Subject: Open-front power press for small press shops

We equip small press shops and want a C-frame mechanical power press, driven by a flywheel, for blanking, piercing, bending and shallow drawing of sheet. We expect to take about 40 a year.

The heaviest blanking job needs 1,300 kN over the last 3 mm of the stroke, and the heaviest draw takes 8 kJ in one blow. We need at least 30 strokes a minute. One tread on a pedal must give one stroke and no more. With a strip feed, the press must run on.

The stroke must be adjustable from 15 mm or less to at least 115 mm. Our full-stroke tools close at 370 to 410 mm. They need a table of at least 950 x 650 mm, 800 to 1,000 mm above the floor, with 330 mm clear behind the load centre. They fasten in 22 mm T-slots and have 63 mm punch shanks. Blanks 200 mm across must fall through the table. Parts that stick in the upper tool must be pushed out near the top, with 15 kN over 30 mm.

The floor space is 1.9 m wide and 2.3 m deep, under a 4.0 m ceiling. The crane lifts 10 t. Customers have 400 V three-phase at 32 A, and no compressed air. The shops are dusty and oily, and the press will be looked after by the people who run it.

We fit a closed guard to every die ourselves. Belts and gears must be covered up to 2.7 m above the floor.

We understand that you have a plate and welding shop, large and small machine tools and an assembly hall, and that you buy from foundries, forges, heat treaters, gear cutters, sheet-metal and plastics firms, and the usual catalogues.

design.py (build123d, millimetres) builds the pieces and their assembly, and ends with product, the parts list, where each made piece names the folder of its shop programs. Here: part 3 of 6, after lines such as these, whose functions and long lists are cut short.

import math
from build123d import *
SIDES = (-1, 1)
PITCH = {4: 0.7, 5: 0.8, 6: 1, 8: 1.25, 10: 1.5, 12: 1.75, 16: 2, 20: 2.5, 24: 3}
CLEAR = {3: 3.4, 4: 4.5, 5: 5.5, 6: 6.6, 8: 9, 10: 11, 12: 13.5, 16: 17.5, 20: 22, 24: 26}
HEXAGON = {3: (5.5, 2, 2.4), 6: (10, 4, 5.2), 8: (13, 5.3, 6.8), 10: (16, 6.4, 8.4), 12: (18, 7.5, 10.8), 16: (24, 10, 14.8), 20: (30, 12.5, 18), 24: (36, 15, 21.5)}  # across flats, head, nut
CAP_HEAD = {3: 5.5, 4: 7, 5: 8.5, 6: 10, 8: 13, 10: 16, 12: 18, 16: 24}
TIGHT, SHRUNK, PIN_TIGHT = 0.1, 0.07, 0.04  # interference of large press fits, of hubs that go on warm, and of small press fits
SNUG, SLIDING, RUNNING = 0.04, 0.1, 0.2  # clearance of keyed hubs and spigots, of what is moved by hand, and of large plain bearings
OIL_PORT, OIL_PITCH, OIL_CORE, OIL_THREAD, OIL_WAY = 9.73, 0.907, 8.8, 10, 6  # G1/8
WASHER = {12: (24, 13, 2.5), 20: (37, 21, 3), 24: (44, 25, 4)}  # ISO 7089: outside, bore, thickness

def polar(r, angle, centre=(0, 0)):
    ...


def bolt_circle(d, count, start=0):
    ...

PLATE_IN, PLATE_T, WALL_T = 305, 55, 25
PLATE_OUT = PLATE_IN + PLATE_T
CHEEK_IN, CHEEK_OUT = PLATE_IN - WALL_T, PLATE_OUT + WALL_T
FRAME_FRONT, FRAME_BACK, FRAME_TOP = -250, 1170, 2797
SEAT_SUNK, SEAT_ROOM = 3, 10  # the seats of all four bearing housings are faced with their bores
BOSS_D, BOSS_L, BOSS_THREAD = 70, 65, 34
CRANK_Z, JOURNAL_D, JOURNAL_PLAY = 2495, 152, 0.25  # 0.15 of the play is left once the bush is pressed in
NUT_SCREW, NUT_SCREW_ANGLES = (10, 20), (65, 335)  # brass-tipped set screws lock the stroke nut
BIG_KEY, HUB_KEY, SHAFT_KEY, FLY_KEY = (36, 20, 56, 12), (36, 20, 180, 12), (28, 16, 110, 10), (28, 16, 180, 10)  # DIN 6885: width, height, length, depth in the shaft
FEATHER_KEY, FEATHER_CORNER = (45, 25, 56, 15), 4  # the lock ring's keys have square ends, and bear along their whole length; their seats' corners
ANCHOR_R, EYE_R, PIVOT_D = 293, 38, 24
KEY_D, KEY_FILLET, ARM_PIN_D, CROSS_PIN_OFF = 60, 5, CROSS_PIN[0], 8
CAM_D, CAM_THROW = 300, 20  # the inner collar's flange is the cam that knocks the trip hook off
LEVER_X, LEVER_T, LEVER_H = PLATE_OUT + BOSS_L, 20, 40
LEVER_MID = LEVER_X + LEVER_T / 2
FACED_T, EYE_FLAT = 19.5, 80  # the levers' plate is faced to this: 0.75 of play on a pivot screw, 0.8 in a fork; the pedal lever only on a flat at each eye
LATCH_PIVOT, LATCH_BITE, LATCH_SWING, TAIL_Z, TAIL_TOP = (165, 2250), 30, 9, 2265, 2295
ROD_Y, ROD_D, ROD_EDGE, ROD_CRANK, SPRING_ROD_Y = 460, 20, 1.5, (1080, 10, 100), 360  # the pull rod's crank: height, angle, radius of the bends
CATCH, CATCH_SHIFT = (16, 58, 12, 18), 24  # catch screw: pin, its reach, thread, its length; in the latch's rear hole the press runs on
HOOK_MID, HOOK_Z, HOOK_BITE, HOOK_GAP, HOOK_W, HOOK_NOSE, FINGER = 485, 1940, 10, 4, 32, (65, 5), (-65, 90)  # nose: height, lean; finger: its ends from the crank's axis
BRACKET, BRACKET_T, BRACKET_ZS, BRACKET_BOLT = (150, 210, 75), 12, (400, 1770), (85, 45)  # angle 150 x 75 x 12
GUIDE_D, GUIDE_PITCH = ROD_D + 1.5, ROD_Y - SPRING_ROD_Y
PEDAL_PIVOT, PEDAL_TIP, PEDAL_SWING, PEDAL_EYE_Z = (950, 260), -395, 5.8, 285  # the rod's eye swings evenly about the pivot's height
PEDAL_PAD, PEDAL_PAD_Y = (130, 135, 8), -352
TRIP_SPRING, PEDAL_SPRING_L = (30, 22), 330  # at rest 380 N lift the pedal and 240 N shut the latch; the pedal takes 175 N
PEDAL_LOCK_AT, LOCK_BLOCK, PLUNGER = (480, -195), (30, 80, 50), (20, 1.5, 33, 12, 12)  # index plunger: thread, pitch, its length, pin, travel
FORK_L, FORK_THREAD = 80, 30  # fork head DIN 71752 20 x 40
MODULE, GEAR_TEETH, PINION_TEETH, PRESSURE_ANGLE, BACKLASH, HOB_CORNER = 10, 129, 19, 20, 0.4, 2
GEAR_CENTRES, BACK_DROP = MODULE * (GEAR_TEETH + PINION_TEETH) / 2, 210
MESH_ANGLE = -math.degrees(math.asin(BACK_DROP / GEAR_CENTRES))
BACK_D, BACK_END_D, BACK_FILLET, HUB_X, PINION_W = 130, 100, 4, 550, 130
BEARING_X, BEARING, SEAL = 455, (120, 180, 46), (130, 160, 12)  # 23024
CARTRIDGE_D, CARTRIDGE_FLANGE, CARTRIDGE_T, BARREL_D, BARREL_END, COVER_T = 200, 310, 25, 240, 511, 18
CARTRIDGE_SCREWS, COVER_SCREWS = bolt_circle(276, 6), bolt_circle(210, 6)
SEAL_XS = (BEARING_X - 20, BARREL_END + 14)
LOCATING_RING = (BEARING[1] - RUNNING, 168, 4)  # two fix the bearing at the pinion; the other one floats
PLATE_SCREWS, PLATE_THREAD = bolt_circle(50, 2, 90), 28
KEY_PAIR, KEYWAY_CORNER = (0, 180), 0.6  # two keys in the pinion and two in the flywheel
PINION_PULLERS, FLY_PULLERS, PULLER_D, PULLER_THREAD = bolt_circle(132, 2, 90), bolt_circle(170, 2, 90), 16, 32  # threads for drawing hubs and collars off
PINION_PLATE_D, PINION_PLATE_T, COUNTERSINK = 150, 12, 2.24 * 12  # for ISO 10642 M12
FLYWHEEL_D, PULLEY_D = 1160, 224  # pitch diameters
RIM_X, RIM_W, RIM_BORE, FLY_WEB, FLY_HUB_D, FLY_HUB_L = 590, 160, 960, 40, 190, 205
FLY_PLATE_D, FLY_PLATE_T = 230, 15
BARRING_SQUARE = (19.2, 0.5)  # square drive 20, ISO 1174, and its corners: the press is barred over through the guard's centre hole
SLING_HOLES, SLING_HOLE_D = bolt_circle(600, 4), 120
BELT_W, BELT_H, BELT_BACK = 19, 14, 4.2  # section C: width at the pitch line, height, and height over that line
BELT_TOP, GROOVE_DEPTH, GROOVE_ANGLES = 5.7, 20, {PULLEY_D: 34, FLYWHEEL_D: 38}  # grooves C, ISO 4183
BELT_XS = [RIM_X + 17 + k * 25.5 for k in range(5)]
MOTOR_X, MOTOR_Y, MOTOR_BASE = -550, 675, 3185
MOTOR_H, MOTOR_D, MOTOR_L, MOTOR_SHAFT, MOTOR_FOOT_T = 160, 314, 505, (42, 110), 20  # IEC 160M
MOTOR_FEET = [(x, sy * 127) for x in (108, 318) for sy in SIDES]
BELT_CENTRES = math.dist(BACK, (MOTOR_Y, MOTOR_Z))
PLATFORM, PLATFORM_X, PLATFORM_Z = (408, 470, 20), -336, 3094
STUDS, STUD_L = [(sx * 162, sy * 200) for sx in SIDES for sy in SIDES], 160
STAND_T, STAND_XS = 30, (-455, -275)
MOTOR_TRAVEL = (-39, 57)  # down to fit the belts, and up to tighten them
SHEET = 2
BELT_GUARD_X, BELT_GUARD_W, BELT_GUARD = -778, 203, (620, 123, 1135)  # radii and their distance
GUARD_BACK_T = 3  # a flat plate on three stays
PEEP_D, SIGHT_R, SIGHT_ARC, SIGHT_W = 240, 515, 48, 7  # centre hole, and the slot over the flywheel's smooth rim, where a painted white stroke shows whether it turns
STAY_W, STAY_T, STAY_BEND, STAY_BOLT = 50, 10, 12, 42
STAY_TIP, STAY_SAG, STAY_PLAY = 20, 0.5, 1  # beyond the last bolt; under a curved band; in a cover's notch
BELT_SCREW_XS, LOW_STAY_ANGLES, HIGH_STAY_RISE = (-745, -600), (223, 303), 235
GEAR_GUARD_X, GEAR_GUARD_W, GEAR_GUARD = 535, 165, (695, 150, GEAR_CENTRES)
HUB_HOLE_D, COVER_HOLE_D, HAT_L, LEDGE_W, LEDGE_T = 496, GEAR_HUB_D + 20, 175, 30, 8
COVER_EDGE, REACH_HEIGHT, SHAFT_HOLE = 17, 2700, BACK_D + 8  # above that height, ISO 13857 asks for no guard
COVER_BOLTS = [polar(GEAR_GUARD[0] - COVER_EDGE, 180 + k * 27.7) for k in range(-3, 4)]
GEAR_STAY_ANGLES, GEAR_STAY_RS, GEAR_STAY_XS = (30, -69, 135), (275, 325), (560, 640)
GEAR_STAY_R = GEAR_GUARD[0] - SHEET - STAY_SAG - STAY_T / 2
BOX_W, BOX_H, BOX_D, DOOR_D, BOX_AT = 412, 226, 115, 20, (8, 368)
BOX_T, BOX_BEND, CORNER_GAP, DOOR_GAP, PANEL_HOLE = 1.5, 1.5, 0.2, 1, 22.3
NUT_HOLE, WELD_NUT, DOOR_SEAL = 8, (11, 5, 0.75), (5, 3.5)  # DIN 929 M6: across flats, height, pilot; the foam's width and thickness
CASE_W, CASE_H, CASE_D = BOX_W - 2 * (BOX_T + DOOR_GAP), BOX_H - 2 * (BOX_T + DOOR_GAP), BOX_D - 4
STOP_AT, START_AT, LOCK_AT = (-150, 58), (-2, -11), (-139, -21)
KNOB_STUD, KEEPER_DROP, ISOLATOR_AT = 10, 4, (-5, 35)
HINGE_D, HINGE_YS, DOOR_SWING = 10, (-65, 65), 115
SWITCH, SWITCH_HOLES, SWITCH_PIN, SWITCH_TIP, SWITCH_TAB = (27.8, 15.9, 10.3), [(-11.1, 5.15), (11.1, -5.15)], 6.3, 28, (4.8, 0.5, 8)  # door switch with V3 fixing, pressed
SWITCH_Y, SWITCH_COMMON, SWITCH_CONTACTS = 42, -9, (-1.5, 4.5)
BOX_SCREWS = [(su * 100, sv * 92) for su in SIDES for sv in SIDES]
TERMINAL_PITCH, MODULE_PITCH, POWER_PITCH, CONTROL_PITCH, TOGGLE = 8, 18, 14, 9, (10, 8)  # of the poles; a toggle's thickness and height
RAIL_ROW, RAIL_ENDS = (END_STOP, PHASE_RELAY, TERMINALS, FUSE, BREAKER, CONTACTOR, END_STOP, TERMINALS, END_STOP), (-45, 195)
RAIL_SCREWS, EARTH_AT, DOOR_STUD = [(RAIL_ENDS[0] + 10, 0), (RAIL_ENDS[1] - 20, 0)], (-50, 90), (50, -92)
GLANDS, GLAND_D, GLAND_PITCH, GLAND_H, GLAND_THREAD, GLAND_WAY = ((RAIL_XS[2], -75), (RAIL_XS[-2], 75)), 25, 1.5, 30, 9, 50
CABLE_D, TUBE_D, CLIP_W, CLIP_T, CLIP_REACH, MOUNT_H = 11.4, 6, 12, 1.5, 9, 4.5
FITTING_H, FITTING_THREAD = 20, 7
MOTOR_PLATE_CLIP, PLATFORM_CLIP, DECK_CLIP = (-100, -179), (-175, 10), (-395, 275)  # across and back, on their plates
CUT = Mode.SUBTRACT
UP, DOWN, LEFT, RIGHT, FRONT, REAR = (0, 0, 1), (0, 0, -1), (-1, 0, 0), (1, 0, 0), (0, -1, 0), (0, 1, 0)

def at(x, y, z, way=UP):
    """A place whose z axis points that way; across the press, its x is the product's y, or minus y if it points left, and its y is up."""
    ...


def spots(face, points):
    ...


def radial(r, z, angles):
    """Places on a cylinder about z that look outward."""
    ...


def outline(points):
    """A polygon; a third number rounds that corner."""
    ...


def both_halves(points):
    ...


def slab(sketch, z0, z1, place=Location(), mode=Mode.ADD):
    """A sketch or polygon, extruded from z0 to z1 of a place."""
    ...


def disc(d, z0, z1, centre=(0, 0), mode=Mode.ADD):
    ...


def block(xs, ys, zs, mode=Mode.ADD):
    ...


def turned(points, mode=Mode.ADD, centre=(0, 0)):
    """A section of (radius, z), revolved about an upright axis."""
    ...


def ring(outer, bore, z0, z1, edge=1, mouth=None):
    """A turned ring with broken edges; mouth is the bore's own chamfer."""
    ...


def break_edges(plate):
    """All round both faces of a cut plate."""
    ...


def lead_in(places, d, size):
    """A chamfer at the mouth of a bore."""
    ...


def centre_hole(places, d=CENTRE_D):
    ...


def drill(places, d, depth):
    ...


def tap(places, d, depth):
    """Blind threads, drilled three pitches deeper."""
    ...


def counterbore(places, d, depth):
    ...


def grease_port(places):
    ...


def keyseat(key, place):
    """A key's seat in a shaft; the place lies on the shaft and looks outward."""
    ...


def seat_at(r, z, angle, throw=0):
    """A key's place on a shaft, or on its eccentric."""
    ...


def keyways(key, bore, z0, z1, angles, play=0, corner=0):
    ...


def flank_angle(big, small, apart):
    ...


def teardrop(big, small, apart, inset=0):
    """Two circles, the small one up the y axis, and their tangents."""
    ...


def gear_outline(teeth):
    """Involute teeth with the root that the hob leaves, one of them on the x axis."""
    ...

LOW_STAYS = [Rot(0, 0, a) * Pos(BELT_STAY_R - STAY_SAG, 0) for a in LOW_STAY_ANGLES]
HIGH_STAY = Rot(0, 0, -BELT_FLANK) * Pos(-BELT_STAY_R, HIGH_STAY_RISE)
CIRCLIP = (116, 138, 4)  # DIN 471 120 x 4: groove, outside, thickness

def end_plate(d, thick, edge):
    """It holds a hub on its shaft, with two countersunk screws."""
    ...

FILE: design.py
HOOK_LEDGE, FINGER_FACE = TAIL_Z + CATCH[0] / 2 + HOOK_GAP - HOOK_Z, CAM_D / 2 - CAM_THROW - ROD_Y


def make_trip_hook():
    """It draws the latch open by the catch screw. Its weight lays its finger on the cam, which pushes it off on the down stroke; it hooks on again only with the pedal up."""
    half, throat, (low, high) = LEVER_H / 2, CATCH_SHIFT + CATCH[0] / 2 + HOOK_GAP, (CRANK_Z - HOOK_Z + z for z in FINGER)
    brow, knee = polar(HOOK_NOSE[0], 90 + HOOK_NOSE[1], (-HOOK_BITE, HOOK_LEDGE)), HOOK_LEDGE - 70
    with BuildPart() as hook:
        slab([(half, 0), (throat + HOOK_W, knee, 60), (throat + HOOK_W, brow[1] + 12, 25), (FINGER_FACE + HOOK_W, low + 27, 25), (FINGER_FACE + HOOK_W, high, 10), (FINGER_FACE, high, 10), (FINGER_FACE, low, 10),
              (*brow, 10), (-HOOK_BITE, HOOK_LEDGE), (throat, HOOK_LEDGE, 4), (throat, knee, 40), (-half, 0)], 0, FACED_T)
        disc(LEVER_H + 10, 0, FACED_T)
        disc(ROD_D, 0, FACED_T, mode=CUT)
    return hook.part


PEDAL_EYE = (ROD_Y - PEDAL_PIVOT[0], PEDAL_EYE_Z - PEDAL_PIVOT[1])


def make_pedal_lever():
    with BuildPart() as lever:
        slab([(PEDAL_TIP - PEDAL_PIVOT[0], -LEVER_H / 2, 8), (0, -LEVER_H / 2), (0, LEVER_H / 2), (PEDAL_TIP - PEDAL_PIVOT[0], LEVER_H / 2)], 0, LEVER_T)
        disc(BOSS_D, 0, LEVER_T)
        disc(LEVER_H + 10, 0, LEVER_T, PEDAL_EYE)
        break_edges(lever)
        for x in (0, PEDAL_EYE[0]):
            block((x - EYE_FLAT / 2, x + EYE_FLAT / 2), (-EYE_FLAT, EYE_FLAT), (FACED_T, LEVER_T), CUT)
        disc(PIVOT_D, 0, LEVER_T, mode=CUT)
        disc(ROD_D, 0, LEVER_T, PEDAL_EYE, CUT)
        disc(PLUNGER[3] + 0.5, 0, LEVER_T, (PEDAL_LOCK_AT[1] - PEDAL_PIVOT[0], 0), CUT)  # the lock's pin
    return lever.part


def make_pedal_pad():
    with BuildPart() as pad:
        with BuildSketch():
            RectangleRounded(*PEDAL_PAD[:2], 10)
        extrude(amount=PEDAL_PAD[2])
        break_edges(pad)
    return pad.part


ROD_FOOT, SPRING_ROD_FOOT = PEDAL_EYE_Z + FORK_L - FORK_THREAD, BRACKET_ZS[1] - 35
ROD_L, SPRING_ROD_L = (pin - FORK_L + FORK_THREAD - foot for pin, foot in ((HOOK_Z, ROD_FOOT), (TAIL_Z, SPRING_ROD_FOOT)))
ROD_OFFSET, ROD_THREAD, STOP_THREAD = HOOK_MID - LEVER_MID, 2 * FORK_THREAD, 40
SPRING_FEET = [z + BRACKET_T for z in BRACKET_ZS]
SPRING_HEADS = (SPRING_FEET[0] + PEDAL_SPRING_L, TAIL_Z - FORK_L - HEXAGON[ROD_D][2] - WASHER[ROD_D][2])
ROD_PIN_Z = SPRING_HEADS[0] + WASHER[ROD_D][2] + ARM_PIN_D / 2


def make_pull_rod():
    rise, angle, radius = ROD_CRANK
    with BuildPart() as rod:
        with BuildLine(Plane.XZ):
            FilletPolyline((0, 0), (0, rise), (ROD_OFFSET, rise + ROD_OFFSET / math.tan(math.radians(angle))), (ROD_OFFSET, ROD_L), radius=radius)
        with BuildSketch():
            Circle(ROD_D / 2)
        sweep()
        chamfer([rod.edges().sort_by(Axis.Z)[k] for k in (0, -1)], ROD_EDGE)
        drill(radial(ROD_D / 2, ROD_PIN_Z - ROD_FOOT, [0]), ARM_PIN_D, ROD_D)
    return rod.part


def make_spring_rod():
    with BuildPart() as rod:
        disc(ROD_D, 0, SPRING_ROD_L)
        chamfer(rod.edges().filter_by(GeomType.CIRCLE), ROD_EDGE)
    return rod.part


def make_rod_bracket():
    reach, long, high = BRACKET
    with BuildPart() as bracket:
        slab([(0, 0), (reach, 0), (reach, BRACKET_T), (BRACKET_T, BRACKET_T), (BRACKET_T, high), (0, high)], -long / 2, long / 2, at(0, 0, 0, FRONT))
        drill([Pos(x - PLATE_OUT, s * GUIDE_PITCH / 2, BRACKET_T) for s, x in zip(SIDES, (LEVER_MID, HOOK_MID))], GUIDE_D, BRACKET_T)
        drill([at(BRACKET_T, s * BRACKET_BOLT[0], BRACKET_BOLT[1], RIGHT) for s in SIDES], CLEAR[12], BRACKET_T)
    return bracket.part


# ---- Backshaft

BACK_KEYS = [(key, BACK_END_D / 2, x, a) for key, x in ((SHAFT_KEY, HUB_X + PINION_W / 2), (FLY_KEY, -HUB_X - FLY_HUB_L / 2)) for a in KEY_PAIR]
BACK_TIPS = (2 - HUB_X - FLY_HUB_L, HUB_X + PINION_W - 2)


def backshaft_end(side, stock=0):
    """Seal land, bearing seat (n6) and hub seat (s6), from the middle outward; stock is left for grinding."""
    body, seat, end = BACK_D / 2, BEARING[0] / 2 + 0.015, (BACK_END_D + SHRUNK) / 2
    step, tip = BEARING_X + BEARING[2] - 2, abs(BACK_TIPS[side > 0])
    points = [(body + stock, BEARING_X - 3 * (1 + stock)), (body - 1, BEARING_X), (seat + stock, BEARING_X, 1.6), (seat + stock, step - 1 - stock), (seat - 1, step),
              (end + stock, step, BACK_FILLET), (end + stock, tip - 2 - stock), (end - 2, tip)]
    return [(r, side * z, *corner) for r, z, *corner in points]


def make_backshaft():
    tips = [at(0, 0, z, (0, 0, s)) for s, z in zip(SIDES, BACK_TIPS)]
    with BuildPart() as shaft:
        turned([(0, BACK_TIPS[0]), *reversed(backshaft_end(-1)), *backshaft_end(1), (0, BACK_TIPS[1])])
        centre_hole(tips)
        for key, *seat in BACK_KEYS:
            keyseat(key, seat_at(*seat))
        tap([p for tip in tips for p in spots(tip, PLATE_SCREWS)], 12, PLATE_THREAD)
    return shaft.part


def cartridge_section():
    spigot, flange, barrel, bore, shoulder, seal_bore = (CARTRIDGE_D - SNUG) / 2, CARTRIDGE_FLANGE / 2, BARREL_D / 2, BEARING[1] / 2, LOCATING_RING[1] / 2, SEAL[1] / 2
    end, seat, seal = BARREL_END - PLATE_OUT, BEARING_X - PLATE_OUT - LOCATING_RING[2], SEAL_XS[0] - PLATE_OUT
    mouth = seal + SEAL[2] + 2
    return [(BACK_D / 2 + 4, -PLATE_T), (spigot - 2, -PLATE_T), (spigot, 2 - PLATE_T), (spigot, -SEAT_SUNK), (flange, -SEAT_SUNK), (flange, CARTRIDGE_T - 1), (flange - 1, CARTRIDGE_T), (barrel, CARTRIDGE_T, 4), (barrel, end),
            (bore + 1, end), (bore, end - 2), (bore, seat), (shoulder, seat), (shoulder, mouth), (seal_bore + 0.5, mouth), (seal_bore, mouth - 1.5), (seal_bore, seal), (BACK_D / 2 + 4, seal)]


def make_bearing_housing():
    nipple = radial(BARREL_D / 2, BEARING_X + BEARING[2] / 2 - PLATE_OUT, [270])
    with BuildPart() as housing:
        turned(cartridge_section())
        drill(spots(Pos(0, 0, CARTRIDGE_T), CARTRIDGE_SCREWS), CLEAR[16], CARTRIDGE_T + SEAT_SUNK)
        tap(spots(Pos(0, 0, BARREL_END - PLATE_OUT), COVER_SCREWS), 10, 22)
        grease_port(nipple)
        drill(nipple, OIL_WAY, BARREL_D / 2)
    return housing.part


def make_locating_ring():
    outer, bore, thick = LOCATING_RING
    with BuildPart() as spacer:
        disc(outer, 0, thick)
        disc(bore, 0, thick, mode=CUT)
        chamfer(spacer.edges().group_by(Axis.Z)[-1], 0.5)
    return spacer.part


SPIGOT_L = BARREL_END - BEARING_X - BEARING[2] - LOCATING_RING[2]


def make_bearing_cover():
    spigot, rim, shoulder, seal_bore, seal = (BEARING[1] - SLIDING) / 2, BARREL_D / 2, LOCATING_RING[1] / 2, SEAL[1] / 2, SEAL_XS[1] - BARREL_END
    with BuildPart() as cover:
        turned([(shoulder, -SPIGOT_L), (spigot - 1, -SPIGOT_L), (spigot, 1 - SPIGOT_L), (spigot, 0), (rim, 0), (rim, COVER_T - 1), (rim - 1, COVER_T),
                (BACK_D / 2 + 4, COVER_T), (BACK_D / 2 + 4, seal), (seal_bore, seal), (seal_bore, 1.5), (seal_bore + 0.5, 0), (shoulder, 0)])
        counterbore(spots(Pos(0, 0, COVER_T), COVER_SCREWS), 10, COVER_T)
    return cover.part


SPACER_L, SPACER_BORE = HUB_X - BEARING_X - BEARING[2], BACK_END_D + SHRUNK + SNUG


def make_shaft_spacer(stock=0):
    with BuildPart() as spacer:
        ring(BACK_D + 2 * stock, SPACER_BORE, 0, SPACER_L, 1 + stock, 1)
        lead_in([at(0, 0, 0, DOWN)], SPACER_BORE, BACK_FILLET - 2)
    return spacer.part


def make_pinion():
    with BuildPart() as pinion:
        slab(gear_outline(PINION_TEETH), 0, PINION_W)
        disc(BACK_END_D, 0, PINION_W, mode=CUT)
        lead_in([at(0, 0, 0, DOWN), Pos(0, 0, PINION_W)], BACK_END_D, 1)
        keyways(SHAFT_KEY, BACK_END_D, 0, PINION_W, KEY_PAIR, corner=KEYWAY_CORNER)
        tap(spots(Pos(0, 0, PINION_W), PINION_PULLERS), PULLER_D, PULLER_THREAD)
    return pinion.part


def make_pinion_plate():
    return end_plate(PINION_PLATE_D, PINION_PLATE_T, 2)


def belt_section(pitch_d, z, over, deep):
    """A wheel's groove, or the belt in it, from so far over the pitch line."""
    top, flank = pitch_d / 2 + over, math.tan(math.radians(GROOVE_ANGLES[pitch_d] / 2))
    wide, narrow = BELT_W / 2 + over * flank, BELT_W / 2 + (over - deep) * flank
    return [(top, z - wide), (top, z + wide), (top - deep, z + narrow), (top - deep, z - narrow)]


def belt_grooves(pitch_d, start):
    return [belt_section(pitch_d, x - start, BELT_TOP, GROOVE_DEPTH) for x in BELT_XS]


RIM_FACES = (RIM_X - HUB_X, RIM_X + RIM_W - HUB_X)


def flywheel_side(side, stock=0):
    """Hub, web and rim, from the bore outward; side 1 looks away from the frame."""
    rim, inner, bore = FLYWHEEL_D / 2 + BELT_TOP + stock, RIM_BORE / 2 - stock, BACK_END_D / 2 - stock
    hub, end = (FLY_PLATE_D / 2 + 15, FLY_HUB_L) if side > 0 else (FLY_HUB_D / 2 - 2, 0)
    end, web, face = (z + side * stock for z in (end, (sum(RIM_FACES) + side * FLY_WEB) / 2, RIM_FACES[side > 0]))
    return [(bore, end), (hub + stock, end), (hub + stock, web, 20), (inner, web, 20), (inner, face), (rim, face)]


def make_flywheel():
    with BuildPart() as wheel:
        turned([*flywheel_side(-1), *reversed(flywheel_side(1))])
        for groove in belt_grooves(FLYWHEEL_D, HUB_X):
            turned(groove, CUT)
        lead_in([at(0, 0, 0, DOWN)], BACK_END_D, 1)
        keyways(FLY_KEY, BACK_END_D, 0, FLY_HUB_L, KEY_PAIR)
        tap(spots(Pos(0, 0, FLY_HUB_L), FLY_PULLERS), PULLER_D, PULLER_THREAD)
        drill(spots(Pos(0, 0, RIM_FACES[1]), SLING_HOLES), SLING_HOLE_D, RIM_W)
    return wheel.part


def make_flywheel_plate():
    with BuildPart() as plate:
        disc(FLY_PLATE_D, 0, FLY_PLATE_T)
        chamfer(plate.edges().sort_by(Axis.Z)[-1], 2)
        drill(spots(Pos(0, 0, FLY_PLATE_T), PLATE_SCREWS), CLEAR[12], FLY_PLATE_T)
        with BuildSketch():
            RectangleRounded(BARRING_SQUARE[0], *BARRING_SQUARE)
        extrude(amount=FLY_PLATE_T, mode=CUT)
    return plate.part


# ---- Motor mount

PULLEY_SEAT, PULLEY_WASHER = MOTOR_SHAFT[1] + 1, (56, 17.5, 5)
PULLEY_FACES, PULLEY_HUB, PULLEY_RECESS, MOTOR_KEY = (RIM_X + MOTOR_X, BELT_XS[-1] + 17 + MOTOR_X), 90, 124, (12, 8, 100, 5)


def make_motor_pulley():
    rim, bore, hub, recess, (low, high) = PULLEY_D / 2 + BELT_TOP, MOTOR_SHAFT[0] / 2, PULLEY_HUB / 2, PULLEY_RECESS / 2, PULLEY_FACES
    with BuildPart() as pulley:
        turned([(bore, 0), (hub - 1, 0), (hub, 1), (hub, low, 6), (rim - 1, low), (rim, low + 1), (rim, high - 1), (rim - 1, high), (recess, high), (recess, PULLEY_SEAT, 6), (bore, PULLEY_SEAT)])
        for groove in belt_grooves(PULLEY_D, -MOTOR_X):
            turned(groove, CUT)
        keyways(MOTOR_KEY, MOTOR_SHAFT[0], 0, PULLEY_SEAT, [90])
    return pulley.part


def make_motor_stand():
    high = PLATFORM_Z - FRAME_TOP - WALL_T
    with BuildPart() as stand:
        slab(both_halves([(46, 88), (46, 0), (70, 0), (70, 94), (194, 138), (194, high), (168, high), (168, 162), (48, 124)]), 0, STAND_T)
        break_edges(stand)
    return stand.part


def platform():
    with BuildSketch(mode=Mode.PRIVATE) as plan:
        RectangleRounded(*PLATFORM[:2], 12)
    slab(plan.sketch, 0, PLATFORM[2])


def make_lower_platform():
    with BuildPart() as plate:
        platform()
        break_edges(plate)
        drill(spots(Pos(0, 0, PLATFORM[2]), STUDS), CLEAR[24], PLATFORM[2])
        disc(6, 0, PLATFORM[2], PLATFORM_CLIP, CUT)
    return plate.part


def make_motor_plate():
    with BuildPart() as plate:
        platform()
        break_edges(plate)
        drill(spots(Pos(0, 0, PLATFORM[2]), STUDS), 24, PLATFORM[2])
        drill(spots(Pos(MOTOR_X - PLATFORM_X, 0, PLATFORM[2]), MOTOR_FEET), 14.5, PLATFORM[2])  # IEC 160M base
        disc(6, 0, PLATFORM[2], MOTOR_PLATE_CLIP, CUT)
    return plate.part


# ---- Guards

def band(shape, wide):
    slab(teardrop(*shape), 0, wide)
    slab(teardrop(*shape, SHEET), 0, wide, mode=CUT)


BELT_SCREWS = [*(stay * at(STAY_T / 2 + STAY_SAG + SHEET, 0, 0, RIGHT) for stay in LOW_STAYS), HIGH_STAY * at(-STAY_T / 2 - SHEET, 0, 0, LEFT)]


def make_belt_guard_face():
    with BuildPart() as face:
        with BuildSketch():
            add(teardrop(*BELT_GUARD))
            Circle(PEEP_D / 2, mode=CUT)
            SlotArc(CenterArc((0, 0), SIGHT_R, 270 - SIGHT_ARC / 2, SIGHT_ARC, mode=Mode.PRIVATE), SIGHT_W, mode=CUT)
        extrude(amount=SHEET)
        break_edges(face)
    return face.part


def make_belt_guard_band():
    with BuildPart() as rim:
        band(BELT_GUARD, BELT_GUARD_W - SHEET)
        break_edges(rim)
        drill([Pos(0, 0, x - BELT_GUARD_X - SHEET) * p for p in BELT_SCREWS for x in BELT_SCREW_XS], CLEAR[10], 2 * SHEET)
    return rim.part


def make_belt_guard_back():
    with BuildPart() as back:
        with BuildSketch():
            add(teardrop(*BELT_GUARD, SHEET + 1))
            Circle(FLY_HUB_D / 2 + 6, mode=CUT)
            with Locations((0, BELT_CENTRES + sum(MOTOR_TRAVEL) / 2)):
                SlotCenterToCenter(MOTOR_TRAVEL[1] - MOTOR_TRAVEL[0], 104, rotation=90, mode=CUT)
            with Locations(*LOW_STAYS, HIGH_STAY):
                Rectangle(STAY_T, STAY_W + 0.4, mode=CUT)
        extrude(amount=GUARD_BACK_T)
        break_edges(back)
    return back.part

def stay(bolts, threads):
    """A bent flat bar: its foot lies on z = 0 along x, with holes for the frame's bolts; its leg stands on x = 0, tapped for the guard's."""
    t, foot, long = STAY_T / 2, max(bolts) + STAY_TIP, max(threads) + STAY_TIP
    with BuildPart() as bar:
        slab([(foot, 0), (foot, STAY_T), (t, STAY_T, STAY_BEND), (t, long), (-t, long), (-t, 0, STAY_BEND + STAY_T)], -STAY_W / 2, STAY_W / 2, at(0, 0, 0, FRONT))
        drill([Pos(x, 0, STAY_T) for x in bolts], CLEAR[12], STAY_T)
        drill([at(t, 0, z, RIGHT) for z in threads], 10, STAY_T)
    return bar.part


def make_lower_belt_stay():
    return stay([STAY_BOLT], [-x - PLATE_OUT for x in BELT_SCREW_XS])


def make_upper_belt_stay():
    return stay([STAY_BOLT], [-x - CHEEK_OUT for x in BELT_SCREW_XS])


def make_gear_stay():
    return stay([GEAR_STAY_R - r for r in GEAR_STAY_RS], [x - CHEEK_OUT for x in GEAR_STAY_XS])


GEAR_GUARD_TURN = MESH_ANGLE - 90


def make_gear_guard_band():
    with BuildPart() as rim:
        band(GEAR_GUARD, GEAR_GUARD_W - SHEET)
        break_edges(rim)
        for x in GEAR_STAY_XS:
            drill(radial(GEAR_GUARD[0], x - GEAR_GUARD_X, [a - GEAR_GUARD_TURN for a in GEAR_STAY_ANGLES]), CLEAR[10], 2 * SHEET)
    return rim.part


def make_gear_guard_face():
    with BuildPart() as face:
        slab(teardrop(*GEAR_GUARD), 0, SHEET)
        break_edges(face)
        disc(HUB_HOLE_D - 2 * SHEET, 0, SHEET, mode=CUT)
    return face.part


def make_hub_cover_ring():
    with BuildPart() as hoop:
        disc(HUB_HOLE_D, 0, HAT_L)
        disc(HUB_HOLE_D - 2 * SHEET, 0, HAT_L, mode=CUT)
    return hoop.part


def make_hub_cover_disc():
    with BuildPart() as lid:
        disc(HUB_HOLE_D, 0, SHEET)
        break_edges(lid)
    return lid.part


def stay_notches(thick):
    """The stays pass the rim of the covers and their ledges, and run inside the band."""
    floor, half = GEAR_STAY_R - STAY_T / 2 - STAY_PLAY, STAY_W / 2 + STAY_PLAY
    for angle in GEAR_STAY_ANGLES:
        slab([(floor, -half), (GEAR_GUARD[0], -half), (GEAR_GUARD[0], half), (floor, half)], 0, thick, Rot(0, 0, angle), CUT)


def front_half_ring(outer, inner, thick):
    disc(2 * outer, 0, thick)
    disc(2 * inner, 0, thick, mode=CUT)
    split(bisect_by=Plane.YZ, keep=Keep.BOTTOM)
    stay_notches(thick)


def make_gear_guard_ledge():
    with BuildPart() as ledge:
        front_half_ring(GEAR_GUARD[0] - SHEET, GEAR_GUARD[0] - SHEET - LEDGE_W, LEDGE_T)
        drill(spots(Pos(0, 0, LEDGE_T), COVER_BOLTS), 8, LEDGE_T)
    return ledge.part


def make_gear_guard_cover():
    with BuildPart() as cover:
        front_half_ring(GEAR_GUARD[0], COVER_HOLE_D / 2, SHEET)
        break_edges(cover)
        drill(spots(Pos(0, 0, SHEET), COVER_BOLTS), CLEAR[8], SHEET)
    return cover.part


PINION_AT = polar(GEAR_CENTRES, MESH_ANGLE)
REAR_COVER_BOLTS = [polar(GEAR_GUARD[0] - COVER_EDGE, -80),
                    *(polar(run, MESH_ANGLE + s * (180 - flank_angle(*GEAR_GUARD)), polar(GEAR_GUARD[1] - COVER_EDGE, MESH_ANGLE + s * (90 - flank_angle(*GEAR_GUARD)), PINION_AT)) for s in SIDES for run in (0, 360))]


def rear_of_guard(inset, thick, mode=Mode.ADD):
    slab(teardrop(*GEAR_GUARD, inset), 0, thick, Rot(0, 0, GEAR_GUARD_TURN), mode)
    block((0, 2 * GEAR_CENTRES), (-GEAR_CENTRES, REACH_HEIGHT - CRANK_Z), (0, thick), Mode.INTERSECT)


def make_rear_guard_ledge():
    with BuildPart() as ledge:
        rear_of_guard(SHEET, LEDGE_T)
        rear_of_guard(SHEET + LEDGE_W, LEDGE_T, CUT)
        stay_notches(LEDGE_T)
        drill(spots(Pos(0, 0, LEDGE_T), REAR_COVER_BOLTS), 8, LEDGE_T)
    return ledge.part


def make_rear_guard_cover():
    with BuildPart() as cover:
        rear_of_guard(0, SHEET)
        stay_notches(SHEET)
        disc(COVER_HOLE_D, 0, SHEET, mode=CUT)
        disc(SHAFT_HOLE, 0, SHEET, PINION_AT, CUT)
        break_edges(cover)
        drill(spots(Pos(0, 0, SHEET), REAR_COVER_BOLTS), CLEAR[8], SHEET)
    return cover.part


# ---- Starter box: z points away from the frame, x toward the operator, y up

def tray(wide, high, deep):
    """A sheet with four edges folded up, as it is before its corners are welded."""
    r = BOX_BEND + BOX_T
    for across, along, way in ((wide / 2, high / 2, FRONT), (high / 2, wide / 2, RIGHT)):
        inner = across - BOX_T
        slab(both_halves([(across, 0, r), (across, deep), (inner, deep), (inner, BOX_T, BOX_BEND)]), r - along, along - r, at(0, 0, 0, way))
        for s in SIDES:
            slab([(s * inner, r), (s * across, r), (s * across, deep), (s * inner, deep)], BOX_T + CORNER_GAP - along, along - BOX_T - CORNER_GAP, at(0, 0, 0, way))


ISOLATOR = at(-CASE_W / 2, *ISOLATOR_AT, LEFT) * Rot(0, 0, 90)
DOOR_SWITCH = at(BOX_T - CASE_W / 2, SWITCH_Y, BOX_D - BOX_T - SWITCH_TIP, RIGHT)


def make_starter_box():
    with BuildPart() as box:
        tray(CASE_W, CASE_H, CASE_D)
        floor = Pos(0, 0, BOX_T)
        drill(spots(floor, BOX_SCREWS), CLEAR[8], BOX_T)
        drill(spots(floor, [*RAIL_SCREWS, EARTH_AT]), CLEAR[6], BOX_T)
        drill(spots(floor, GLANDS), GLAND_D + 0.5, BOX_T)
        drill([ISOLATOR], PANEL_HOLE, BOX_T)
        drill(spots(DOOR_SWITCH, SWITCH_HOLES), CLEAR[3], BOX_T)
    return box.part


def make_starter_door():
    with BuildPart() as door:
        tray(BOX_W, BOX_H, DOOR_D)
        drill([Pos(-u, v, BOX_T) for u, v in (STOP_AT, START_AT)], PANEL_HOLE, BOX_T)  # 22 mm command devices
        disc(CLEAR[8], 0, BOX_T, (-LOCK_AT[0], LOCK_AT[1]), CUT)
    return door.part


def make_lock_keeper():
    hole = LOCK_AT[0] + CASE_W / 2 - BOX_T
    with BuildPart() as keeper:
        slab([(0, -25), (BOX_T, -25), (BOX_T, -BOX_T, BOX_BEND), (hole + 10, -BOX_T), (hole + 10, 0), (0, 0, BOX_BEND + BOX_T)], -20, 20, at(0, 0, 0, FRONT))
        disc(NUT_HOLE, -BOX_T, 0, (hole, 0), CUT)
    return keeper.part


# ---- Bought parts

def hexagon(flats, z0, z1):
    with BuildPart(mode=Mode.PRIVATE) as head:
        slab(bolt_circle(flats / math.cos(math.pi / 6), 6), z0, z1)
        turned([(0, z0), (flats / 2, z0), (0.6 * flats, z0 + 0.06 * flats), (0.6 * flats, z1 - 0.08 * flats), (0.48 * flats, z1), (0, z1)], Mode.INTERSECT)
    add(head.part)


def shank(d, long, top=0):
    turned([(0, top), (d / 2, top), (d / 2, 0.6 - long), (d / 2 - 0.6, -long), (0, -long)])


def hex_socket(flats, top):
    slab(bolt_circle(flats / math.cos(math.pi / 6), 6), top - 0.65 * flats, top, mode=CUT)


def make_hex_bolt(d, long):
    with BuildPart() as bolt:
        hexagon(HEXAGON[d][0], 0, HEXAGON[d][1])
        shank(d, long)
    return bolt.part


def make_cap_screw(d, long):
    with BuildPart() as screw:
        disc(CAP_HEAD[d], 0, d)
        chamfer(screw.edges().sort_by(Axis.Z)[-1], d / 10)
        shank(d, long)
        hex_socket(round(0.85 * d), d)
    return screw.part


def make_button_screw(d, long):
    with BuildPart() as screw:
        turned([(0, 0), (0.875 * d, 0), (0.875 * d, 0.55 * d, 0.45 * d), (0, 0.55 * d)])
        shank(d, long)
        hex_socket(4, 0.55 * d)
    return screw.part


def make_countersunk_screw(d, long):
    with BuildPart() as screw:
        turned([(0, 0), (1.12 * d, 0), (d / 2, -0.62 * d), (0, -0.62 * d)])
        shank(d, long)
        hex_socket(8, 0)
    return screw.part


def make_nut(d, thin=False):
    high = d / 2 if thin else HEXAGON[d][2]
    with BuildPart() as nut:
        hexagon(HEXAGON[d][0], 0, high)
        disc(d, 0, high, mode=CUT)
    return nut.part


def make_stud(d, long):
    with BuildPart() as stud:
        shank(d, long)
    return stud.part


def make_set_screw(d, long):
    with BuildPart() as screw:
        shank(d, long)
        hex_socket(d / 2, 0)
    return screw.part


SET_SCREW_BRASS_D, SET_SCREW_BRASS_L, SET_SCREW_BRASS_PITCH = *NUT_SCREW, PITCH[NUT_SCREW[0]]
SET_SCREW_BRASS_KEY, SET_SCREW_BRASS_SOCKET, SET_SCREW_BRASS_TIP, SET_SCREW_BRASS_OUT, SET_SCREW_BRASS_IN = 5, 6, 4.8, 2.4, 2.2  # socket: across, deep; tip: across, out, in


def make_set_screw_brass_screw():
    up = (Align.CENTER, Align.CENTER, Align.MIN)
    with BuildPart() as screw:
        with Locations((0, 0, SET_SCREW_BRASS_OUT)):
            Cylinder(SET_SCREW_BRASS_D / 2, SET_SCREW_BRASS_L - SET_SCREW_BRASS_OUT, align=up)
        chamfer(screw.edges().filter_by(GeomType.CIRCLE), 0.6 * SET_SCREW_BRASS_PITCH)
        with Locations((0, 0, SET_SCREW_BRASS_OUT)):
            Cylinder(SET_SCREW_BRASS_TIP / 2, SET_SCREW_BRASS_IN, align=up, mode=Mode.SUBTRACT)
        with BuildSketch(Plane.XY.offset(SET_SCREW_BRASS_L)):
            RegularPolygon(SET_SCREW_BRASS_KEY / 2, 6, major_radius=False)
        extrude(amount=-SET_SCREW_BRASS_SOCKET, mode=Mode.SUBTRACT)
    return screw.part


def make_set_screw_brass_tip():
    with BuildPart() as tip:
        Cylinder(SET_SCREW_BRASS_TIP / 2, SET_SCREW_BRASS_OUT + SET_SCREW_BRASS_IN, align=(Align.CENTER, Align.CENTER, Align.MIN))
        chamfer(tip.edges().sort_by(Axis.Z)[0], 0.08 * SET_SCREW_BRASS_TIP)
    return tip.part


def make_lock_nut(d):
    flats, _, high = HEXAGON[d]
    with BuildPart() as nut:
        hexagon(flats, 0, high)
        turned([(0, high), (0.47 * flats, high), (0.4 * flats, 1.2 * d), (0, 1.2 * d)])  # the collar with the nylon ring
        disc(d, 0, 1.2 * d, mode=CUT)
    return nut.part


def make_tube(outer, bore, long):
    """Tubes, washers and coil springs."""
    with BuildPart() as tube:
        disc(outer, 0, long)
        disc(bore, 0, long, mode=CUT)
    return tube.part


def make_circlip():
    groove, outside, thick = CIRCLIP
    with BuildPart() as clip:
        disc(outside - 5, 0, thick, (0, -2.5))
        block((-18, 18), (0, outside / 2 + 2), (0, thick))
        disc(groove, 0, thick, mode=CUT)
        block((-6, 6), (0, outside), (0, thick), CUT)
        drill([Pos(s * 12, groove / 2 + 6, thick) for s in SIDES], 3.5, thick)
    return clip.part


def make_spring_pin(d, long):
    wall = d / 5
    with BuildPart() as pin:
        disc(d, -long, 0)
        chamfer(pin.edges().filter_by(GeomType.CIRCLE), wall / 2)
        disc(d - 2 * wall, -long, 0, mode=CUT)
        block((-0.06 * d, 0.06 * d), (-d, 0), (-long, 0), CUT)
    return pin.part


def make_pin(d, long):
    with BuildPart() as pin:
        disc(d, 0, long)
        chamfer(pin.edges().filter_by(GeomType.CIRCLE), d / 10)
    return pin.part


def make_key(key):
    """It lies along y, with the shaft's surface at z = 0."""
    with BuildPart() as bar:
        with BuildSketch(Plane.XY.offset(-key[3])):
            SlotOverall(key[2], key[0], rotation=90)
        extrude(amount=key[1])
    return bar.part


def make_feather_key():
    wide, high, long, sunk = FEATHER_KEY
    with BuildPart() as bar:
        block((-wide / 2, wide / 2), (-long / 2, long / 2), (-sunk, high - sunk))
    return bar.part


PIVOT_THREAD = 27


def make_pivot_screw(long):
    """ISO 7379, shoulder 24 f9, M20; the shoulder stands on z = 0."""
    top = long + 0.25
    with BuildPart() as screw:
        disc(36, top, top + 16)
        chamfer(screw.edges().sort_by(Axis.Z)[-1], 2)
        disc(PIVOT_D - 0.06, 0, top)
        shank(20, PIVOT_THREAD)
        hex_socket(12, top + 16)
    return screw.part


INDEX_PLUNGER_D, INDEX_PLUNGER_PITCH, INDEX_PLUNGER_THREAD, INDEX_PLUNGER_PIN, INDEX_PLUNGER_TRAVEL = PLUNGER
INDEX_PLUNGER_AF, INDEX_PLUNGER_HEX, INDEX_PLUNGER_KNOB, INDEX_PLUNGER_KNOBH = 22, 10, 33, 32  # hexagon and knob: across and high


def make_index_plunger_body():
    with BuildPart() as body:
        Cylinder(INDEX_PLUNGER_D / 2, INDEX_PLUNGER_THREAD, align=(Align.CENTER, Align.CENTER, Align.MAX))
        chamfer(body.edges().group_by(Axis.Z)[0], 0.6 * INDEX_PLUNGER_PITCH)
        with BuildSketch():
            RegularPolygon(INDEX_PLUNGER_AF / 2, 6, major_radius=False)
        extrude(amount=INDEX_PLUNGER_HEX)
        Cylinder(INDEX_PLUNGER_PIN / 2 + 0.03, 4 * INDEX_PLUNGER_THREAD, mode=Mode.SUBTRACT)
    return body.part


def make_index_plunger_plunger():
    low, r = INDEX_PLUNGER_HEX + 0.3, INDEX_PLUNGER_KNOB / 2  # the knob's underside
    with BuildPart() as plunger:
        with Locations((0, 0, -INDEX_PLUNGER_THREAD - INDEX_PLUNGER_TRAVEL)):
            Cylinder(INDEX_PLUNGER_PIN / 2, INDEX_PLUNGER_THREAD + INDEX_PLUNGER_TRAVEL + low + 1, align=(Align.CENTER, Align.CENTER, Align.MIN))
        chamfer(plunger.edges().group_by(Axis.Z)[0], 0.08 * INDEX_PLUNGER_PIN)
        with BuildSketch(Plane.XZ):
            with BuildLine():
                neck = Spline((0.62 * r, low), (0.94 * r, low + 0.55 * INDEX_PLUNGER_KNOBH), tangents=((-0.1, 1), (1, 0.9)))
                rim = ThreePointArc(neck @ 1, (r, low + 0.65 * INDEX_PLUNGER_KNOBH), (0.93 * r, low + 0.76 * INDEX_PLUNGER_KNOBH))
                crown = Spline(rim @ 1, (0, low + INDEX_PLUNGER_KNOBH), tangents=((-0.6, 0.5), (-1, 0)))
                Polyline(crown @ 1, (0, low), neck @ 0)
            make_face()
        revolve(axis=Axis.Z)
    return plunger.part


def make_fork():
    """DIN 71752: the pin lies along x, the rod goes up z."""
    with BuildPart() as fork:
        block((-ROD_D, ROD_D), (-ROD_D, ROD_D), (-25, 52))
        chamfer(fork.edges().filter_by(Axis.X).group_by(Axis.Z)[0], 9)
        disc(34, 52, FORK_L)
        block((-LEVER_T / 2 - 0.15, LEVER_T / 2 + 0.15), (-ROD_D, ROD_D), (-25, 40), CUT)
        disc(ROD_D, 40, FORK_L, mode=CUT)
        drill([at(ROD_D, 0, 0, RIGHT)], ROD_D, 2 * ROD_D)
    return fork.part


def make_fork_pin():
    with BuildPart() as pin:
        disc(ROD_D - 0.08, -ROD_D - 4, ROD_D)  # h11
        disc(ROD_D + 8, ROD_D, ROD_D + 4)
    return pin.part


ROLLER_D, ROLLERS = 14.4, 26
RACE_R = math.hypot((BEARING[0] + BEARING[1]) / 4 + ROLLER_D / 2, 0.44 * BEARING[2])


def make_bearing_outer_ring():
    with BuildPart() as outer:
        disc(BEARING[1], 0, BEARING[2])
        chamfer(outer.edges().filter_by(GeomType.CIRCLE), 2)
        with Locations((0, 0, BEARING[2] / 2)):
            Sphere(RACE_R + 0.1, mode=CUT)
    return outer.part


def make_bearing_inner_ring():
    mean, wide = (BEARING[0] + BEARING[1]) / 4, BEARING[2]
    with BuildPart() as inner:
        with Locations((0, 0, 0.27 * wide), (0, 0, 0.73 * wide)), PolarLocations(mean, ROLLERS):
            Cylinder(ROLLER_D / 2, 0.36 * wide)
        with Locations((0, 0, wide / 2)):
            Cylinder(mean + 0.15 * ROLLER_D, 0.14 * wide)  # cage
        disc(2 * mean - 0.8 * ROLLER_D, 0, wide)
        disc(BEARING[0], 0, wide, mode=CUT)
        lead_in([at(0, 0, 0, DOWN), Pos(0, 0, wide)], BEARING[0], 2)
    return inner.part


def make_shaft_seal():
    lip, seat, wide = SEAL[0] / 2, SEAL[1] / 2, SEAL[2]
    with BuildPart() as seal:
        turned([(lip + 2.5, 0), (seat, 0), (seat, wide), (seat - 2.5, wide), (seat - 2.5, 3.5), (lip + 4, 3.5), (lip + 4, wide - 0.5), (lip + 2.5, wide - 0.5), (lip, 0.72 * wide), (lip + 2.5, 3.5)])
    return seal.part


def make_v_belt():
    """Bent round a wheel, the belt closes its flanks to the angle of that groove."""
    lean, wheels = flank_angle(FLYWHEEL_D / 2, PULLEY_D / 2, BELT_CENTRES), ((FLYWHEEL_D, 0), (PULLEY_D, BELT_CENTRES))
    section = lambda d, y, turn: Pos(0, y) * Rot(0, 0, turn) * (Plane.XZ * outline(belt_section(d, 0, BELT_BACK, BELT_H)))
    with BuildPart() as belt:
        for (d, y), start, wrap in zip(wheels, (180 - lean, lean), (180 + 2 * lean, 180 - 2 * lean)):
            loft([section(*wheel, start) for wheel in wheels], ruled=True)
            revolve(section(d, y, start), Axis((0, y, 0), UP), wrap)
    return belt.part


# The motor's pieces: the shaft points along z from its shoulder, y is up and x is toward the operator
COWL_Z, EYE_Z, TERMINAL_BOX = -365, -203, ((120, 205), (-70, 80), (-300, -125))
LID_T, BOARD_Y, MOTOR_GLAND = 22, 25, (164, TERMINAL_BOX[1][0], -245)


def terminal_box(grow, x0, x1, mode=Mode.ADD):
    _, (low, high), (back, front) = TERMINAL_BOX
    slab([(low - grow, back - grow, 14), (high + grow, back - grow, 14), (high + grow, front + grow, 14), (low - grow, front + grow, 14)], x0, x1, at(0, 0, 0, RIGHT), mode)


def make_motor_housing():
    r = MOTOR_D / 2
    with BuildPart() as housing:
        with BuildSketch(Plane.XY.offset(-55)):  # cooling fins
            Circle(r - 19)
            with PolarLocations(r - 15, 36, 5):
                Rectangle(30, 6)
        extrude(amount=COWL_Z + 55)
        turned([(0, -1), (62, -1), (66, -16), (r - 8, -22, 14), (r - 8, -55), (0, -55)])  # drive end shield
        disc(MOTOR_D - 4, COWL_Z - 15, COWL_Z)  # the cowl's seat
        with Locations((0, 0, -45)), PolarLocations(r - 8, 4, 45):
            Cylinder(13, 44)  # lugs of the shield's bolts
        feet = (-MOTOR_FEET[-1][0] - 25, -MOTOR_FEET[0][0] + 25)
        for s in SIDES:
            block((s * 80, s * 152), (-MOTOR_H, MOTOR_FOOT_T - MOTOR_H), feet)
            block((s * 80, s * 105), (-MOTOR_H, -80), feet)
        drill([at(y, -MOTOR_H, -x, FRONT) for x, y in MOTOR_FEET], 14.5, MOTOR_FOOT_T)
        near, far = TERMINAL_BOX[0]
        terminal_box(0, near, far - LID_T)
        terminal_box(-7, r - 16, far, CUT)
        block((r - 16, far - LID_T), (BOARD_Y, BOARD_Y + 35), (MOTOR_GLAND[2] - 45, MOTOR_GLAND[2] + 45))  # terminal board
        drill([at(*MOTOR_GLAND, FRONT)], GLAND_D, GLAND_THREAD)
        drill([at(*MOTOR_GLAND, REAR)], 38, GLAND_H + 5)
        slab([(-48, -112, 6), (42, -112, 6), (42, -30, 6), (-48, -30, 6)], near, r + 5, at(0, 0, 0, RIGHT))  # pad of the rating plate
        with Locations(at(0, r - 5, EYE_Z, REAR)):
            Cylinder(18, 36)
        with Locations(Location((0, r + 38, EYE_Z), (0, 60, 0))):
            Torus(24, 5.5)  # lifting eye
        disc(MOTOR_SHAFT[0] + 3.2, -MOTOR_L, 0, mode=CUT)
        disc(141, -300, -110, mode=CUT)  # the rotor's room
    return housing.part


def make_motor_cowl():
    r = MOTOR_D / 2
    with BuildPart() as cowl:
        turned([(0, -MOTOR_L), (r, -MOTOR_L, 50), (r, COWL_Z), (r - 2, COWL_Z), (r - 2, 2 - MOTOR_L, 48), (0, 2 - MOTOR_L)])
        with BuildSketch(Plane.XY.offset(-MOTOR_L)):  # air grille
            for mean in range(100, 20, -16):
                Circle(mean + 4)
                Circle(mean - 4, mode=CUT)
            with PolarLocations(0, 3):
                Rectangle(MOTOR_D, 10, mode=CUT)
        extrude(amount=2, mode=CUT)
    return cowl.part


def make_motor_shaft():
    d, long = MOTOR_SHAFT
    with BuildPart() as shaft:
        turned([(0, long), (d / 2 - 2, long), (d / 2, long - 2), (d / 2, 0), (d / 2 + 1.5, 0), (d / 2 + 1.5, 40 - MOTOR_L), (0, 40 - MOTOR_L)])
        disc(140, -299.8, -110.2)  # rotor
        block((-6, 6), (0, d / 2 + 3), (5, long - 5))  # key
        disc(16, long - 36, long, mode=CUT)
        with Locations((0, 0, 70 - MOTOR_L)), PolarLocations(65, 7):
            Box(100, 3, 50)  # fan
    return shaft.part


def make_motor_lid():
    far = TERMINAL_BOX[0][1]
    with BuildPart() as lid:
        terminal_box(4, far - LID_T, far - LID_T + 8)
        terminal_box(-3, far - LID_T + 8, far)
        terminal_box(-7, far - LID_T, far - 4, CUT)
    return lid.part


# Panel devices: the panel's front is z = 0, the contacts screw on from behind
BARREL, BEZEL_H, STEM_D, BUTTON_TRAVEL = (22, 14), 11, 17, 4
CONTACT_BLOCK, SWITCH_BLOCK = (12, 38, 46), (46, 46, 56)


def barrel(bore, floor):
    disc(BARREL[0], -BARREL[1], 0)
    disc(bore + 0.2, floor, BEZEL_H, mode=CUT)


def make_bezel():
    with BuildPart() as bezel:
        disc(29.5, 0, BEZEL_H)
        chamfer(bezel.edges().sort_by(Axis.Z)[-1], 1.5)
        barrel(STEM_D, -BUTTON_TRAVEL)
    return bezel.part


def make_start_button():
    with BuildPart() as button:
        turned([(0, 0), (STEM_D / 2, 0), (STEM_D / 2, BEZEL_H + 2, 1), (0, BEZEL_H + 2)])
    return button.part


def make_stop_button():
    with BuildPart() as button:
        turned([(0, 0), (STEM_D / 2, 0), (STEM_D / 2, 16), (15, 16, 1.5), (15, 32, 8), (0, 32)])
    return button.part


def make_contacts(size):
    wide, long, deep = size
    with BuildPart() as contacts:
        disc(29, -BARREL[1] - 4, -BOX_T)
        block((-wide / 2, wide / 2), (-long / 2, long / 2), (-deep, -BARREL[1] - 2))
        disc(BARREL[0], -BARREL[1] - 1, 0, mode=CUT)
    return contacts.part


def make_isolator_plate():
    with BuildPart() as plate:
        with BuildSketch():
            RectangleRounded(48, 48, 3)
        extrude(amount=5)
        barrel(10, -BARREL[1])
    return plate.part


def wing_knob(z):
    with BuildSketch(Plane.XY.offset(z + 2), mode=Mode.PRIVATE) as wing:
        SlotOverall(46, 11, rotation=90)
    extrude(wing.sketch, amount=17, taper=3)
    disc(32, z, z + 5)


def make_isolator_knob():
    with BuildPart() as knob:
        wing_knob(5.1)
        disc(10, -BARREL[1], 6)
    return knob.part


def make_door_knob():
    with BuildPart() as knob:
        wing_knob(0)
        disc(18, 0, 20)  # the lock's cylinder; without its key the knob turns free
        block((-1, 1), (-4, 4), (12, 20), CUT)
        shank(6, KNOB_STUD)
    return knob.part


def make_weld_nut():
    flats, high, pilot = WELD_NUT
    with BuildPart() as nut:
        hexagon(flats, 0, high)
        disc(NUT_HOLE - SLIDING, -pilot, 0)
        disc(6, -pilot, high, mode=CUT)
    return nut.part


def make_tie_mount():
    with BuildPart() as mount:
        block((-9.5, 9.5), (-9.5, 9.5), (0, 1.5))
        block((-3, 3), (-5, 5), (0, MOUNT_H))
        block((-3, 3), (-2, 2), (1.5, 3.2), CUT)
    return mount.part


def make_panel_nut(d):
    with BuildPart() as nut:
        hexagon(d + 6, 0, 5)
        disc(d, 0, 5, mode=CUT)
    return nut.part


def make_cable_gland():
    with BuildPart() as gland:
        hexagon(30, 0, 7)
        hexagon(30, 8, 19)
        turned([(0, -GLAND_THREAD), (GLAND_D / 2, -GLAND_THREAD), (GLAND_D / 2, 0), (14, 0), (14, GLAND_H, 7), (0, GLAND_H)])
        disc(CABLE_D, -GLAND_THREAD, GLAND_H, mode=CUT)
    return gland.part


def make_hinge_half(side):
    """A weld-on hinge along z; the lower half, side -1, has the pin."""
    with BuildPart() as half:
        turned([(0, 0), (HINGE_D / 2, 0), (HINGE_D / 2, 20 * side, 3.6), (0, 20 * side)])
        disc(5.6 + 0.1 * side, 0, 14.5 + 0.5 * side, mode=CUT if side > 0 else Mode.ADD)
    return half.part


def make_door_seal():
    wide, thick = DOOR_SEAL
    with BuildPart() as seal:
        with BuildSketch():
            Rectangle(CASE_W + 1, CASE_H + 1)
            Rectangle(CASE_W + 1 - 2 * wide, CASE_H + 1 - 2 * wide, mode=CUT)
        extrude(amount=-thick)
    return seal.part


def make_switch_body():
    """It lies on its side, with the plunger up y."""
    (long, high, thick), (wide, sheet, reach) = SWITCH, SWITCH_TAB
    tab = ((thick - wide) / 2, (thick + wide) / 2)
    with BuildPart() as body:
        with BuildSketch():
            RectangleRounded(long, high, 1)
        extrude(amount=thick)
        drill(spots(Pos(0, 0, thick), SWITCH_HOLES), 3.1, thick)
        block((SWITCH_PIN - 4, SWITCH_PIN + 4), (high / 2, SWITCH_TIP - 5), (1, thick - 1))  # the plunger's guide
        drill([at(SWITCH_PIN, SWITCH_TIP, thick / 2, REAR)], 3.4, 20)
        block((SWITCH_COMMON - sheet / 2, SWITCH_COMMON + sheet / 2), (-high / 2 - reach, -high / 2), tab)
        for y in SWITCH_CONTACTS:
            block((long / 2, long / 2 + reach), (y - sheet / 2, y + sheet / 2), tab)
    return body.part


def make_switch_plunger():
    with BuildPart() as plunger:
        turned([(0, -18), (1.6, -18), (1.6, 0, 1), (0, 0)])
    return plunger.part


def make_rail():
    """Top-hat rail 35 x 7.5, EN 60715."""
    with BuildPart() as rail:
        slab(both_halves([(13.5, 0), (13.5, 6.5), (17.5, 6.5), (17.5, 7.5), (12.5, 7.5), (12.5, 1)]), *RAIL_ENDS, at(0, 0, 0, RIGHT))
        drill(spots(Pos(0, 0, 1), RAIL_SCREWS), CLEAR[6], 1)
    return rail.part


NOSE_SHARE = 0.28  # of a unit's height, to each side of the rail


def make_rail_unit(size, poles=1, pitch=0, toggle=0, controls=0):
    """toggle: the width of a breaker's lever; controls: how many coil and auxiliary terminals a row has."""
    wide, high, shoulder, deep = size
    nose = NOSE_SHARE * high
    with BuildPart() as unit:
        block((-wide / 2, wide / 2), (-high / 2, high / 2), (2, shoulder))
        block((-wide / 2, wide / 2), (-nose, nose), (2, deep))
        block((-wide, wide), (-16, 16), (0, 7.5), CUT)
        block((-wide, wide), (-17.6, 17.6), (6.4, 7.5), CUT)
        with Locations((0, 0, shoulder)), GridLocations(pitch, high / 2 + nose, poles, 2):  # wells of the terminal screws
            Hole(2.5, 6)
        if toggle:
            slab([(0, deep), (TOGGLE[0], deep), (1.3 * TOGGLE[0], deep + TOGGLE[1], 1.5), (0.7 * TOGGLE[0], deep + TOGGLE[1], 1.5)], -toggle / 2, toggle / 2, at(0, 0, 0, RIGHT))
        if controls:
            with Locations((0, 0, deep)), GridLocations(CONTROL_PITCH, 2 * nose - 12, controls, 2):
                Hole(2.5, 6)
    return unit.part


def make_weld_stud():
    with BuildPart() as stud:
        disc(13, 0, 1)
        disc(6, 1, 13)
    return stud.part


def make_clip(d):
    """A P-clip: its screw stands on the origin, and the line runs along y."""
    eye = at(-d / 2 - CLIP_REACH, 0, d / 2 + CLIP_T, REAR)
    with BuildPart() as clip:
        block((-d / 2 - CLIP_REACH, CLIP_W / 2), (-CLIP_W / 2, CLIP_W / 2), (0, 2 * CLIP_T))
        fillet(clip.edges().filter_by(Axis.Z).group_by(Axis.X)[-1], 4)
        with Locations(eye):
            Cylinder(d / 2 + CLIP_T, CLIP_W)
            Cylinder(d / 2, CLIP_W, mode=CUT)
        disc(CLEAR[6], 0, 2 * CLIP_T, mode=CUT)
    return clip.part


def make_oil_fitting():
    with BuildPart() as fitting:
        hexagon(14, 0, 5)
        hexagon(12, 8, FITTING_H)
        disc(OIL_PORT, -FITTING_THREAD, 8)
        disc(TUBE_D - 2, -FITTING_THREAD, FITTING_H, mode=CUT)
    return fitting.part


def make_oil_plug():
    with BuildPart() as plug:
        disc(14, 0, 3)
        shank(OIL_PORT, FITTING_THREAD + 1)
        hex_socket(5, 3)
    return plug.part
